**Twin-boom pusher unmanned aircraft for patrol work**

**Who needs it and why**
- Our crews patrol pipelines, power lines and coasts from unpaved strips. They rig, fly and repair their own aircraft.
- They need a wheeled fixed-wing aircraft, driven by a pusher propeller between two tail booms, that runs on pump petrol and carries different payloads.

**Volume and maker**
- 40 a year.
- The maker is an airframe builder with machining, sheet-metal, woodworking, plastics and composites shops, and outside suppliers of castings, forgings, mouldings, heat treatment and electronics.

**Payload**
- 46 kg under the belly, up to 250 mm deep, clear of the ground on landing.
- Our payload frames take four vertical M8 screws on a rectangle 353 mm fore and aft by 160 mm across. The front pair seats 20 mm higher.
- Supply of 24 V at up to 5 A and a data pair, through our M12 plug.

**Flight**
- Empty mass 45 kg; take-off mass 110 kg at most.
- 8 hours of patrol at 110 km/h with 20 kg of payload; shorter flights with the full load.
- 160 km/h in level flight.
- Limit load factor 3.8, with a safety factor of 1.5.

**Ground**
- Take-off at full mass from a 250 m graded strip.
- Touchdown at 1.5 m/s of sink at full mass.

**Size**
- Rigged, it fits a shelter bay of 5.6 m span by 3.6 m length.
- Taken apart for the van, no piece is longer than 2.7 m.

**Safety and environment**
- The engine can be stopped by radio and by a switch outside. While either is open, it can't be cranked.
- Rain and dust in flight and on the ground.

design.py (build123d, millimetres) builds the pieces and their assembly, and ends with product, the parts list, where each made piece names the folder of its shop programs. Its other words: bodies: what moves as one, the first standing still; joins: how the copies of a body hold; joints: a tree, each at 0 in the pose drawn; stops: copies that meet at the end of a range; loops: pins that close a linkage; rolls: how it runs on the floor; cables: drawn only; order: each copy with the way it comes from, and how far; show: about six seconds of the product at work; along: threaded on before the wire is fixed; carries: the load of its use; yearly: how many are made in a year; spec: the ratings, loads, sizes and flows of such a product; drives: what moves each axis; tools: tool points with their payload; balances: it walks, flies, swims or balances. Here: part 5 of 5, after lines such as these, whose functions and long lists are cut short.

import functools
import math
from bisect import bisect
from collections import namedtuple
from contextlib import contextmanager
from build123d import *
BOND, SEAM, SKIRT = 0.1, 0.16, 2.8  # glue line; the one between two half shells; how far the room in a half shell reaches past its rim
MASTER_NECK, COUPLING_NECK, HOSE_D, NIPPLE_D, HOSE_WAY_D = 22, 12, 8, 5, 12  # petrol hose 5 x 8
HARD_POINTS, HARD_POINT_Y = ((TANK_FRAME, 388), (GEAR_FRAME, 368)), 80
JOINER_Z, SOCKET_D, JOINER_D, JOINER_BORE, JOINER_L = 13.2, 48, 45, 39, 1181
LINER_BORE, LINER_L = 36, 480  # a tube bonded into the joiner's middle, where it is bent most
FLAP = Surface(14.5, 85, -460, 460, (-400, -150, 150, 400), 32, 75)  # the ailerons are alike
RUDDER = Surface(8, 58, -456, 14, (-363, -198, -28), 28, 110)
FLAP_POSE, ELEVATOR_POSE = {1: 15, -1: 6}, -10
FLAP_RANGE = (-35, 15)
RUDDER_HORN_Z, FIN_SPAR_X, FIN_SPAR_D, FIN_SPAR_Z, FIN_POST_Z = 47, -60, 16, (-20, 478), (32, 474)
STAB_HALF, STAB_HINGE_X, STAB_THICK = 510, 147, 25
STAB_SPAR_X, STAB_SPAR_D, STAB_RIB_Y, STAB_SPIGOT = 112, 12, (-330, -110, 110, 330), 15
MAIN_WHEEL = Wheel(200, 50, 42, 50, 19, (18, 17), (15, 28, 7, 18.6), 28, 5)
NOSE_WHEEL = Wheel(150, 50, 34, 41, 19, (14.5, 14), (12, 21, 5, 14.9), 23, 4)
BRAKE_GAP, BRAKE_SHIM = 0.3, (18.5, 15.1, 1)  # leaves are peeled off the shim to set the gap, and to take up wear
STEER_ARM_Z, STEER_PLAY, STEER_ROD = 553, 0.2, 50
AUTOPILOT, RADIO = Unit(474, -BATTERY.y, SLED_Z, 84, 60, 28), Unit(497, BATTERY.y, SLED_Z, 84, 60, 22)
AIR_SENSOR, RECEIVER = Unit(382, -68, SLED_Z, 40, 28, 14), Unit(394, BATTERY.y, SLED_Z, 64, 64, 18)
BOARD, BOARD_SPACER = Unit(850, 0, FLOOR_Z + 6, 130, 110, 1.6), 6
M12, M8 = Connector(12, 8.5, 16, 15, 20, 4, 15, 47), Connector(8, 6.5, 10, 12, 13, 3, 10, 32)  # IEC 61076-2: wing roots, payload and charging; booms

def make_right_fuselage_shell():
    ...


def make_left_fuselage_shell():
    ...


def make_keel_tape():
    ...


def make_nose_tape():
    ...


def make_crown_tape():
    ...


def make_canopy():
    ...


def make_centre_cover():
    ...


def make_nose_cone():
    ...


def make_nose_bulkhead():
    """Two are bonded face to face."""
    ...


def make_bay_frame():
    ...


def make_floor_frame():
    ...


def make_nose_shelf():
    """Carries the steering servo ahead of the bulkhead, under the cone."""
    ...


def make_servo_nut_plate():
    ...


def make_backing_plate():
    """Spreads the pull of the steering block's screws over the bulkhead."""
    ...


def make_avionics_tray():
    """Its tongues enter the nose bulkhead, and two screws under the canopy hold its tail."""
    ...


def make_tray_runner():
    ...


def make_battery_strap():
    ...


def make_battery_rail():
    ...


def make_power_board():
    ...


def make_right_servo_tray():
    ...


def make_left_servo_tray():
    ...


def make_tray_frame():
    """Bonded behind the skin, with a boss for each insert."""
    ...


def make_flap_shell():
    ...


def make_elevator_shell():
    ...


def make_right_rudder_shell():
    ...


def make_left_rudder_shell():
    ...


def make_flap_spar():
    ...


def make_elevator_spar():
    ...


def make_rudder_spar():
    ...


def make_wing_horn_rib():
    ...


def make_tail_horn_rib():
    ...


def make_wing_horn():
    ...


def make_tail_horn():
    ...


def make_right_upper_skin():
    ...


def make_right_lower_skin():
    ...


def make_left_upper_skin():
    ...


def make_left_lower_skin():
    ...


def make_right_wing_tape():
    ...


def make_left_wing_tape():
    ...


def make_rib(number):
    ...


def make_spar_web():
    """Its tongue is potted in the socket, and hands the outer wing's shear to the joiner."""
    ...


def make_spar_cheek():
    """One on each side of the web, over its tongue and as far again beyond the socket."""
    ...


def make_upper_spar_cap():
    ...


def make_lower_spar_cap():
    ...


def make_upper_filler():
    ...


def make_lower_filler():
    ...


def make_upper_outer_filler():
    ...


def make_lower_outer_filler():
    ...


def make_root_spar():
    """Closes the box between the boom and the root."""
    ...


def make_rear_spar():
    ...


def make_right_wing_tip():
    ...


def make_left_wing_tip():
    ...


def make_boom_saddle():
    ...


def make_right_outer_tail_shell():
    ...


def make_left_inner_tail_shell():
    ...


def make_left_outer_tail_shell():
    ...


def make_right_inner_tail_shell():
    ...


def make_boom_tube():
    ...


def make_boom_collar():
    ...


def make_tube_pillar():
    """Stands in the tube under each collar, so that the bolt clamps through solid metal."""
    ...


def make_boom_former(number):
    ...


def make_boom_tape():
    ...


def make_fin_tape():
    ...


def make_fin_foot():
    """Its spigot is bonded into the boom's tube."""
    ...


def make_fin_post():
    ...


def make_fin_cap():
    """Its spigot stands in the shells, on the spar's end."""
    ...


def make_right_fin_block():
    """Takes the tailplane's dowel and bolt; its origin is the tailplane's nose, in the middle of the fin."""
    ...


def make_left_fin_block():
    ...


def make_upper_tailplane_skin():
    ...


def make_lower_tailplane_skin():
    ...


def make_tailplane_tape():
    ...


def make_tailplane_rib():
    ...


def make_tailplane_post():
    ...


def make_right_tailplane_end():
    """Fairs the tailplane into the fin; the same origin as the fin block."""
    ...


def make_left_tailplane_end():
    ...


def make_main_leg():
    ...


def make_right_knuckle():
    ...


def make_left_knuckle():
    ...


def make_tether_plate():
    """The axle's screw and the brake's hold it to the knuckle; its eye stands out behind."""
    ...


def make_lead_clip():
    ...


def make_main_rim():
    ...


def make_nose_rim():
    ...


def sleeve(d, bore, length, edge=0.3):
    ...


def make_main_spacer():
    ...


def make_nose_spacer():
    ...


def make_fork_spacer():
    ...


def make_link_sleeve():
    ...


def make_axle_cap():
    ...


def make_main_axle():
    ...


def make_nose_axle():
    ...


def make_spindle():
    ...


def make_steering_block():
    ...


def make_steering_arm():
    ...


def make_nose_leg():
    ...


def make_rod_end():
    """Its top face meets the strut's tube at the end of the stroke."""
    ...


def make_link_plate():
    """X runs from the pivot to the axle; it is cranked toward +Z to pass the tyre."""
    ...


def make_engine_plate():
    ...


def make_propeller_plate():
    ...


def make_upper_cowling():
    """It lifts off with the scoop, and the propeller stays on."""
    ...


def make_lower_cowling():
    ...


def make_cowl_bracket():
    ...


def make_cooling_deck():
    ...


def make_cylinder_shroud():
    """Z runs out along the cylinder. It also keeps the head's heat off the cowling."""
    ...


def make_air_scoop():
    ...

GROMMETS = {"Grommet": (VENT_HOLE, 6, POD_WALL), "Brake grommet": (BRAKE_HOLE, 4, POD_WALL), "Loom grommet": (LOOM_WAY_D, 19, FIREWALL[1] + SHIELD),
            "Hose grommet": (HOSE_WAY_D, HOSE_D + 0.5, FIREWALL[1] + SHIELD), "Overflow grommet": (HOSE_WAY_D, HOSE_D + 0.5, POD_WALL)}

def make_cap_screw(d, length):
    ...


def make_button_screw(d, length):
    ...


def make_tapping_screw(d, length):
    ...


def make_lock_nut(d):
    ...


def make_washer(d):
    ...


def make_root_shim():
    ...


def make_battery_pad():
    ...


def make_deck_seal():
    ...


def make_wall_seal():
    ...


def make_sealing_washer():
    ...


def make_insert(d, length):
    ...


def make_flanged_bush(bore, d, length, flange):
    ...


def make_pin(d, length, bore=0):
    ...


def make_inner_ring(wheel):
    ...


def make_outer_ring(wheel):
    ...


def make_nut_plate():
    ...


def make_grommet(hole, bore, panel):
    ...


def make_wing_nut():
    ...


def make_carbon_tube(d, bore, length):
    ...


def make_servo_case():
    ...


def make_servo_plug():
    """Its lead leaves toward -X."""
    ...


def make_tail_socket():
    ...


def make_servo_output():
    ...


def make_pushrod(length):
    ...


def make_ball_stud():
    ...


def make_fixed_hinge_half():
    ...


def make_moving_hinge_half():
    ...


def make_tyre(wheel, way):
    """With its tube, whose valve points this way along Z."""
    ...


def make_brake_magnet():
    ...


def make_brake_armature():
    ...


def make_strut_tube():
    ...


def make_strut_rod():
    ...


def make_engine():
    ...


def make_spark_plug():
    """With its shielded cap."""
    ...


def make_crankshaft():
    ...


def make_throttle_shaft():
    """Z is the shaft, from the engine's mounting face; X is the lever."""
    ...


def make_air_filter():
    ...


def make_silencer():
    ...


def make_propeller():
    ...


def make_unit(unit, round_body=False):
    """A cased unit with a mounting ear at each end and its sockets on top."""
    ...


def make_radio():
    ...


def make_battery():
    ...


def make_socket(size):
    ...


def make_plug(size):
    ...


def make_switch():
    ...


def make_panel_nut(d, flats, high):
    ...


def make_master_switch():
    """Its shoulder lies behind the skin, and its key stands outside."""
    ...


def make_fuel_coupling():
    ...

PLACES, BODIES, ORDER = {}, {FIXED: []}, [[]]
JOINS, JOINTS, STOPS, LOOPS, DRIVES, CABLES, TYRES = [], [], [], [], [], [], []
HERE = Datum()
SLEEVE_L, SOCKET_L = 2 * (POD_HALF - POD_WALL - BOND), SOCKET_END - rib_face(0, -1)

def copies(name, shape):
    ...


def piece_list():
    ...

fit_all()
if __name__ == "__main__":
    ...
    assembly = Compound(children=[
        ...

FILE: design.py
        *copies("Cap screw M5x25", make_cap_screw(5, 25)),  # Cap screw M5x25
        *copies("Cap screw M6x20", make_cap_screw(6, 20)),  # Cap screw M6x20
        *copies("Battery rail", make_battery_rail()),  # Battery rail
        *copies("Avionics tray", make_avionics_tray()),  # Avionics tray
        *copies("Tray runner", make_tray_runner()),  # Tray runner
        *copies("Button screw M4x20", make_button_screw(4, 20)),  # Button screw M4x20
        *copies("Floor frame", make_floor_frame()),  # Floor frame
        *copies("Bay frame", make_bay_frame()),  # Bay frame
        *copies("Nose shelf", make_nose_shelf()),  # Nose shelf
        *copies("Servo nut plate", make_servo_nut_plate()),  # Servo nut plate
        *copies("Nose bulkhead", make_nose_bulkhead()),  # Nose bulkhead
        *copies("Steering block", make_steering_block()),  # Steering block
        *copies("Bush 12x14x12", make_flanged_bush(12, 14, 12, 20)),  # Bush 12x14x12
        *copies("Backing plate", make_backing_plate()),  # Backing plate
        *copies("Cap screw M6x25", make_cap_screw(6, 25)),  # Cap screw M6x25
        *copies("Servo case", make_servo_case()),  # Servo case
        *copies("Servo output", make_servo_output()),  # Servo output
        *copies("Servo plug", make_servo_plug()),  # Servo plug
        *copies("Tail socket", make_tail_socket()),  # Tail socket
        *copies("Cap screw M3x12", make_cap_screw(3, 12)),  # Cap screw M3x12
        *copies("Airspeed sensor", make_unit(AIR_SENSOR)),  # Airspeed sensor
        *copies("Satellite receiver", make_unit(RECEIVER)),  # Satellite receiver
        *copies("Right fuselage shell", make_right_fuselage_shell()),  # Right fuselage shell
        *copies("Nut plate", make_nut_plate()),  # Nut plate
        *copies("Brake grommet", make_grommet(*GROMMETS["Brake grommet"])),  # Brake grommet
        *copies("Left fuselage shell", make_left_fuselage_shell()),  # Left fuselage shell
        *copies("Ignition switch", make_switch()),  # Ignition switch
        *copies("Grommet", make_grommet(*GROMMETS["Grommet"])),  # Grommet
        *copies("Switch nut", make_panel_nut(12, 14, 2)),  # Switch nut
        *copies("Master switch", make_master_switch()),  # Master switch
        *copies("Master nut", make_panel_nut(MASTER_NECK, 27, 4)),  # Master nut
        *copies("Fuel coupling", make_fuel_coupling()),  # Fuel coupling
        *copies("Coupling nut", make_panel_nut(COUPLING_NECK, 16, 3)),  # Coupling nut
        *copies("Charging socket", make_socket(M12)),  # Charging socket
        *copies("Payload socket", make_socket(M12)),  # Payload socket
        *copies("Overflow grommet", make_grommet(*GROMMETS["Overflow grommet"])),  # Overflow grommet
        *copies("Keel tape", make_keel_tape()),  # Keel tape
        *copies("Nose tape", make_nose_tape()),  # Nose tape
        *copies("Crown tape", make_crown_tape()),  # Crown tape
        *copies("Nose leg", make_nose_leg()),  # Nose leg
        *copies("Spindle", make_spindle()),  # Spindle
        *copies("Spring pin 4x18", make_pin(4, 18, 2.4)),  # Spring pin 4x18
        *copies("Bush 8x10x7.5", make_flanged_bush(8, 10, 7.5, 15)),  # Bush 8x10x7.5
        *copies("Strut tube", make_strut_tube()),  # Strut tube
        *copies("Strut rod", make_strut_rod()),  # Strut rod
        *copies("Rod end", make_rod_end()),  # Rod end
        *copies("Cap screw M6x30", make_cap_screw(6, 30)),  # Cap screw M6x30
        *copies("Link sleeve", make_link_sleeve()),  # Link sleeve
        *copies("Link plate", make_link_plate()),  # Link plate
        *copies("Nose tyre", make_tyre(NOSE_WHEEL, -1)),  # Nose tyre
        *copies("Nose rim", make_nose_rim()),  # Nose rim
        *copies("Bearing 6801 outer", make_outer_ring(NOSE_WHEEL)),  # Bearing 6801 outer
        *copies("Bearing 6801 inner", make_inner_ring(NOSE_WHEEL)),  # Bearing 6801 inner
        *copies("Nose spacer", make_nose_spacer()),  # Nose spacer
        *copies("Button screw M4x12", make_button_screw(4, 12)),  # Button screw M4x12
        *copies("Lock nut M4", make_lock_nut(4)),  # Lock nut M4
        *copies("Nose axle", make_nose_axle()),  # Nose axle
        *copies("Fork spacer", make_fork_spacer()),  # Fork spacer
        *copies("Cap screw M5x35", make_cap_screw(5, 35)),  # Cap screw M5x35
        *copies("Lock nut M5", make_lock_nut(5)),  # Lock nut M5
        *copies("Button screw M6x12", make_button_screw(6, 12)),  # Button screw M6x12
        *copies("Steering arm", make_steering_arm()),  # Steering arm
        *copies("Spring pin 4x22", make_pin(4, 22, 2.4)),  # Spring pin 4x22
        *copies("Pushrod 50", make_pushrod(STEER_ROD)),  # Pushrod 50
        *copies("Ball stud 50", make_ball_stud()),  # Ball stud 50
        *copies("Pushrod 75", make_pushrod(FLAP.rod)),  # Pushrod 75
        *copies("Ball stud 75", make_ball_stud()),  # Ball stud 75
        *copies("Main leg", make_main_leg()),  # Main leg
        *copies("Lead clip", make_lead_clip()),  # Lead clip
        *copies("Right knuckle", make_right_knuckle()),  # Right knuckle
        *copies("Cap screw M6x35", make_cap_screw(6, 35)),  # Cap screw M6x35
        *copies("Main axle", make_main_axle()),  # Main axle
        *copies("Axle cap", make_axle_cap()),  # Axle cap
        *copies("Button screw M8x16", make_button_screw(8, 16)),  # Button screw M8x16
        *copies("Brake magnet", make_brake_magnet()),  # Brake magnet
        *copies("Brake armature", make_brake_armature()),  # Brake armature
        *copies("Brake shim", sleeve(*BRAKE_SHIM, 0)),  # Brake shim
        *copies("Cap screw M5x50", make_cap_screw(5, 50)),  # Cap screw M5x50
        *copies("Cap screw M5x45", make_cap_screw(5, 45)),  # Cap screw M5x45
        *copies("Main tyre", make_tyre(MAIN_WHEEL, 1)),  # Main tyre
        *copies("Main rim", make_main_rim()),  # Main rim
        *copies("Bearing 6902 outer", make_outer_ring(MAIN_WHEEL)),  # Bearing 6902 outer
        *copies("Bearing 6902 inner", make_inner_ring(MAIN_WHEEL)),  # Bearing 6902 inner
        *copies("Main spacer", make_main_spacer()),  # Main spacer
        *copies("Cap screw M5x16", make_cap_screw(5, 16)),  # Cap screw M5x16
        *copies("Left knuckle", make_left_knuckle()),  # Left knuckle
        *copies("Tether plate", make_tether_plate()),  # Tether plate
        *copies("Engine", make_engine()),  # Engine
        *copies("Crankshaft", make_crankshaft()),  # Crankshaft
        *copies("Throttle shaft", make_throttle_shaft()),  # Throttle shaft
        *copies("Silencer", make_silencer()),  # Silencer
        *copies("Air filter", make_air_filter()),  # Air filter
        *copies("Engine plate", make_engine_plate()),  # Engine plate
        *copies("Button screw M3x8", make_button_screw(3, 8)),  # Button screw M3x8
        *copies("Cap screw M8x16", make_cap_screw(8, 16)),  # Cap screw M8x16
        *copies("Cylinder shroud", make_cylinder_shroud()),  # Cylinder shroud
        *copies("Spark plug", make_spark_plug()),  # Spark plug
        *copies("Cooling deck", make_cooling_deck()),  # Cooling deck
        *copies("Deck seal", make_deck_seal()),  # Deck seal
        *copies("Wall seal", make_wall_seal()),  # Wall seal
        *copies("Button screw M4x8", make_button_screw(4, 8)),  # Button screw M4x8
        *copies("Cowl bracket", make_cowl_bracket()),  # Cowl bracket
        *copies("Lower cowling", make_lower_cowling()),  # Lower cowling
        *copies("Upper cowling", make_upper_cowling()),  # Upper cowling
        *copies("Insert M4x8", make_insert(4, 8)),  # Insert M4x8
        *copies("Air scoop", make_air_scoop()),  # Air scoop
        *copies("Button screw M4x16", make_button_screw(4, 16)),  # Button screw M4x16
        *copies("Propeller", make_propeller()),  # Propeller
        *copies("Propeller plate", make_propeller_plate()),  # Propeller plate
        *copies("Cap screw M8x50", make_cap_screw(8, 50)),  # Cap screw M8x50
        *copies("Nose cone", make_nose_cone()),  # Nose cone
        *copies("Pitot tube", sleeve(6, 3, 40, 0)),  # Pitot tube
        *copies("Battery", make_battery()),  # Battery
        *copies("Battery pad", make_battery_pad()),  # Battery pad
        *copies("Battery strap", make_battery_strap()),  # Battery strap
        *copies("Autopilot", make_unit(AUTOPILOT)),  # Autopilot
        *copies("Radio", make_radio()),  # Radio
        *copies("Board spacer", sleeve(6, 3.2, BOARD_SPACER, 0)),  # Board spacer
        *copies("Power board", make_power_board()),  # Power board
        *copies("Button screw M3x16", make_button_screw(3, 16)),  # Button screw M3x16
        *copies("Wing joiner", make_carbon_tube(JOINER_D - BOND, JOINER_BORE, JOINER_L)),  # Wing joiner
        *copies("Joiner liner", make_carbon_tube(JOINER_BORE - BOND, LINER_BORE, LINER_L)),  # Joiner liner
        *copies("Spar socket", make_carbon_tube(SOCKET_D, JOINER_D, SOCKET_L)),  # Spar socket
        *copies("Rib 1", make_rib(0)),  # Rib 1
        *copies("Dowel 12x30", make_pin(12, 30)),  # Dowel 12x30
        *copies("Wing nut", make_wing_nut()),  # Wing nut
        *copies("Root shim", make_root_shim()),  # Root shim
        *copies("Wing socket", make_socket(M12)),  # Wing socket
        *copies("Rib 2", make_rib(1)),  # Rib 2
        *copies("Boom saddle", make_boom_saddle()),  # Boom saddle
        *copies("Rib 3", make_rib(2)),  # Rib 3
        *copies("Washer M5", make_washer(5)),  # Washer M5
        *copies("Rib 4", make_rib(3)),  # Rib 4
        *copies("Spar web", make_spar_web()),  # Spar web
        *copies("Spar cheek", make_spar_cheek()),  # Spar cheek
        *copies("Root spar", make_root_spar()),  # Root spar
        *copies("Upper outer filler", make_upper_outer_filler()),  # Upper outer filler
        *copies("Lower outer filler", make_lower_outer_filler()),  # Lower outer filler
        *copies("Right wing tape", make_right_wing_tape()),  # Right wing tape
        *copies("Left wing tape", make_left_wing_tape()),  # Left wing tape
        *copies("Rib 5", make_rib(4)),  # Rib 5
        *copies("Rib 6", make_rib(5)),  # Rib 6
        *copies("Rib 7", make_rib(6)),  # Rib 7
        *copies("Rib 8", make_rib(7)),  # Rib 8
        *copies("Rib 9", make_rib(8)),  # Rib 9
        *copies("Rib 10", make_rib(9)),  # Rib 10
        *copies("Rib 11", make_rib(10)),  # Rib 11
        *copies("Rib 12", make_rib(11)),  # Rib 12
        *copies("Upper filler", make_upper_filler()),  # Upper filler
        *copies("Upper spar cap", make_upper_spar_cap()),  # Upper spar cap
        *copies("Lower filler", make_lower_filler()),  # Lower filler
        *copies("Lower spar cap", make_lower_spar_cap()),  # Lower spar cap
        *copies("Rear spar", make_rear_spar()),  # Rear spar
        *copies("Right lower skin", make_right_lower_skin()),  # Right lower skin
        *copies("Tray frame", make_tray_frame()),  # Tray frame
        *copies("Insert M3x4", make_insert(3, 4)),  # Insert M3x4
        *copies("Right upper skin", make_right_upper_skin()),  # Right upper skin
        *copies("Right wing tip", make_right_wing_tip()),  # Right wing tip
        *copies("Flap shell", make_flap_shell()),  # Flap shell
        *copies("Flap spar", make_flap_spar()),  # Flap spar
        *copies("Wing horn rib", make_wing_horn_rib()),  # Wing horn rib
        *copies("Wing horn", make_wing_horn()),  # Wing horn
        *copies("Fixed hinge half", make_fixed_hinge_half()),  # Fixed hinge half
        *copies("Moving hinge half", make_moving_hinge_half()),  # Moving hinge half
        *copies("Right servo tray", make_right_servo_tray()),  # Right servo tray
        *copies("Tapping screw 2.9x9.5", make_tapping_screw(2.9, 9.5)),  # Tapping screw 2.9x9.5
        *copies("Aileron shell", make_flap_shell()),  # Aileron shell
        *copies("Wing plug", make_plug(M12)),  # Wing plug
        *copies("Left lower skin", make_left_lower_skin()),  # Left lower skin
        *copies("Left upper skin", make_left_upper_skin()),  # Left upper skin
        *copies("Left wing tip", make_left_wing_tip()),  # Left wing tip
        *copies("Left servo tray", make_left_servo_tray()),  # Left servo tray
        *copies("Tailplane spar", make_carbon_tube(STAB_SPAR_D, STAB_SPAR_D - 3, 2 * STAB_HALF + 8)),  # Tailplane spar
        *copies("Tailplane rib", make_tailplane_rib()),  # Tailplane rib
        *copies("Tailplane post", make_tailplane_post()),  # Tailplane post
        *copies("Right tailplane end", make_right_tailplane_end()),  # Right tailplane end
        *copies("Dowel 6x30", make_pin(6, 30)),  # Dowel 6x30
        *copies("Insert M5x10", make_insert(5, 10)),  # Insert M5x10
        *copies("Left tailplane end", make_left_tailplane_end()),  # Left tailplane end
        *copies("Lower tailplane skin", make_lower_tailplane_skin()),  # Lower tailplane skin
        *copies("Upper tailplane skin", make_upper_tailplane_skin()),  # Upper tailplane skin
        *copies("Elevator shell", make_elevator_shell()),  # Elevator shell
        *copies("Elevator spar", make_elevator_spar()),  # Elevator spar
        *copies("Tail horn rib", make_tail_horn_rib()),  # Tail horn rib
        *copies("Tail horn", make_tail_horn()),  # Tail horn
        *copies("Boom tube", make_boom_tube()),  # Boom tube
        *copies("Boom collar", make_boom_collar()),  # Boom collar
        *copies("Tube pillar", make_tube_pillar()),  # Tube pillar
        *copies("Boom socket", make_socket(M8)),  # Boom socket
        *copies("Boom plug", make_plug(M8)),  # Boom plug
        *copies("Boom former 1", make_boom_former(0)),  # Boom former 1
        *copies("Boom former 2", make_boom_former(1)),  # Boom former 2
        *copies("Fin foot", make_fin_foot()),  # Fin foot
        *copies("Fin spar", make_carbon_tube(FIN_SPAR_D, FIN_SPAR_D - 2, FIN_SPAR_Z[1] - FIN_SPAR_Z[0])),  # Fin spar
        *copies("Right fin block", make_right_fin_block()),  # Right fin block
        *copies("Fin cap", make_fin_cap()),  # Fin cap
        *copies("Fin post", make_fin_post()),  # Fin post
        *copies("Boom tape", make_boom_tape()),  # Boom tape
        *copies("Fin tape", make_fin_tape()),  # Fin tape
        *copies("Tailplane tape", make_tailplane_tape()),  # Tailplane tape
        *copies("Right outer tail shell", make_right_outer_tail_shell()),  # Right outer tail shell
        *copies("Right inner tail shell", make_right_inner_tail_shell()),  # Right inner tail shell
        *copies("Right rudder shell", make_right_rudder_shell()),  # Right rudder shell
        *copies("Rudder spar", make_rudder_spar()),  # Rudder spar
        *copies("Left rudder shell", make_left_rudder_shell()),  # Left rudder shell
        *copies("Pushrod 110", make_pushrod(RUDDER.rod)),  # Pushrod 110
        *copies("Ball stud 110", make_ball_stud()),  # Ball stud 110
        *copies("Cap screw M5x30", make_cap_screw(5, 30)),  # Cap screw M5x30
        *copies("Left fin block", make_left_fin_block()),  # Left fin block
        *copies("Left outer tail shell", make_left_outer_tail_shell()),  # Left outer tail shell
        *copies("Left inner tail shell", make_left_inner_tail_shell()),  # Left inner tail shell
        *copies("Cap screw M6x70", make_cap_screw(6, 70)),  # Cap screw M6x70
        *copies("Canopy", make_canopy()),  # Canopy
        *copies("Sealing washer", make_sealing_washer()),  # Sealing washer
        *copies("Centre cover", make_centre_cover()),  # Centre cover
    ])

product = {
    "name": "Twin-boom pusher UAV",
    "yearly": 40,
    "pieces": piece_list(),
    "bodies": BODIES,
    "joins": JOINS,
    "joints": JOINTS,
    "stops": STOPS,
    "loops": LOOPS,
    "drives": DRIVES,
    # Rail: 25.2 V (28 V on charge) from two 18 Ah packs with a 40 A fuse each, through the master switch on the outside, to the fuse box.
    # Each of these red cores, and those to regulator and board, has a black return of its size, to the fuse box's return bar.
    # Fuse box: 60 A to the regulator, which takes the generator's 30 A and switches the starter; 30 A to the power board; 10 A from the charging socket.
    # Power board, 23 A at the most. Each servo has its own driver and position sensor, and takes 1.2 A at stall.
    # F1 and F2 4 A: flap and aileron of the right and of the left wing, through its keyed M12 plug (6 A).
    # F3 and F4 2 A: right and left rudder. F5 2 A: the elevator alone. Each has its own pin in the wing's plug and in the boom's keyed M8 plug (3 A).
    # F6 3 A, nose and brakes: steering servo; brake magnets (0.75 A each) through Q2 and Q3, with flyback diodes.
    # F7 2 A, avionics: the autopilot, which feeds radio, satellite receiver and airspeed sensor, and sends the servo signals back over the board.
    # F8 5 A, engine, through Q1 and then Q4: controller with ignition and crank sensor, fuel pump with shut-off valve, throttle servo, and the starter relay's coil (3.35 A in all).
    # F9 7.5 A, payload: the converter, which takes 6.3 A at 21 V and sends 24 V, 5 A back over the board to the socket in the belly, beside a data pair from the autopilot.
    # Stop: Q1 and Q4 conduct only while the switch on the nose and the radio's kill contact, in series, ground their gates, each over its own diode; either cuts ignition, fuel and starter.
    # Two resistors of 47 kilohms hold the point between Q1 and Q4 at half the rail while a contact is open, and one of 4.7 drains the branch behind Q4.
    # At the full rail Q1 has shorted, near zero Q4. The autopilot reads this point, and cranks only after it has seen the half.
    # The autopilot grounds the gates of Q2 and Q3, and the starter relay's coil, by open-collector outputs. The master switch cuts both poles of both packs.
    "cables": CABLES,
    "order": ORDER[0],
    "balances": True,  # it flies; on its wheels it stands a slope of 9 degrees when empty, and more with fuel and payload
    "rolls": {"along": [-1, 0, 0], "wheels": TYRES},
    "tools": [{"on": "Hard point-1", "at": [1275, 0, 270], "payload_kg": 46}],
    "carries": [{"on": [f"Hard point-{k + 1}" for k in range(2 * len(HARD_POINTS))], "newtons": 450}, {"on": ["Fuel tank-1"], "newtons": 190}],
    "show": [
        {"move": {"left aileron": 20, "right aileron": -15, "elevator": 30, "left rudder": 25, "right rudder": -25, "steering": 30, "propeller": 360}, "seconds": 1},
        {"move": {"left aileron": -15, "right aileron": 20, "elevator": -10, "left rudder": -25, "right rudder": 25, "steering": -30, "propeller": 1080}, "seconds": 1.2},
        {"move": {"left aileron": 0, "right aileron": 0, "elevator": 10, "left rudder": 0, "right rudder": 0, "steering": 0,
                  "left flap": FLAP_RANGE[0] - FLAP_POSE[-1], "right flap": FLAP_RANGE[0] - FLAP_POSE[1], "propeller": 2160}, "seconds": 1.7},
        {"move": {"throttle": 80, "elevator": 25, "roll": 1500, "propeller": 5400}, "seconds": 2.3},
    ],
    "spec": {"size": [3270, 5075, 1010], "grams": 45000, "volts": 25.2},
}
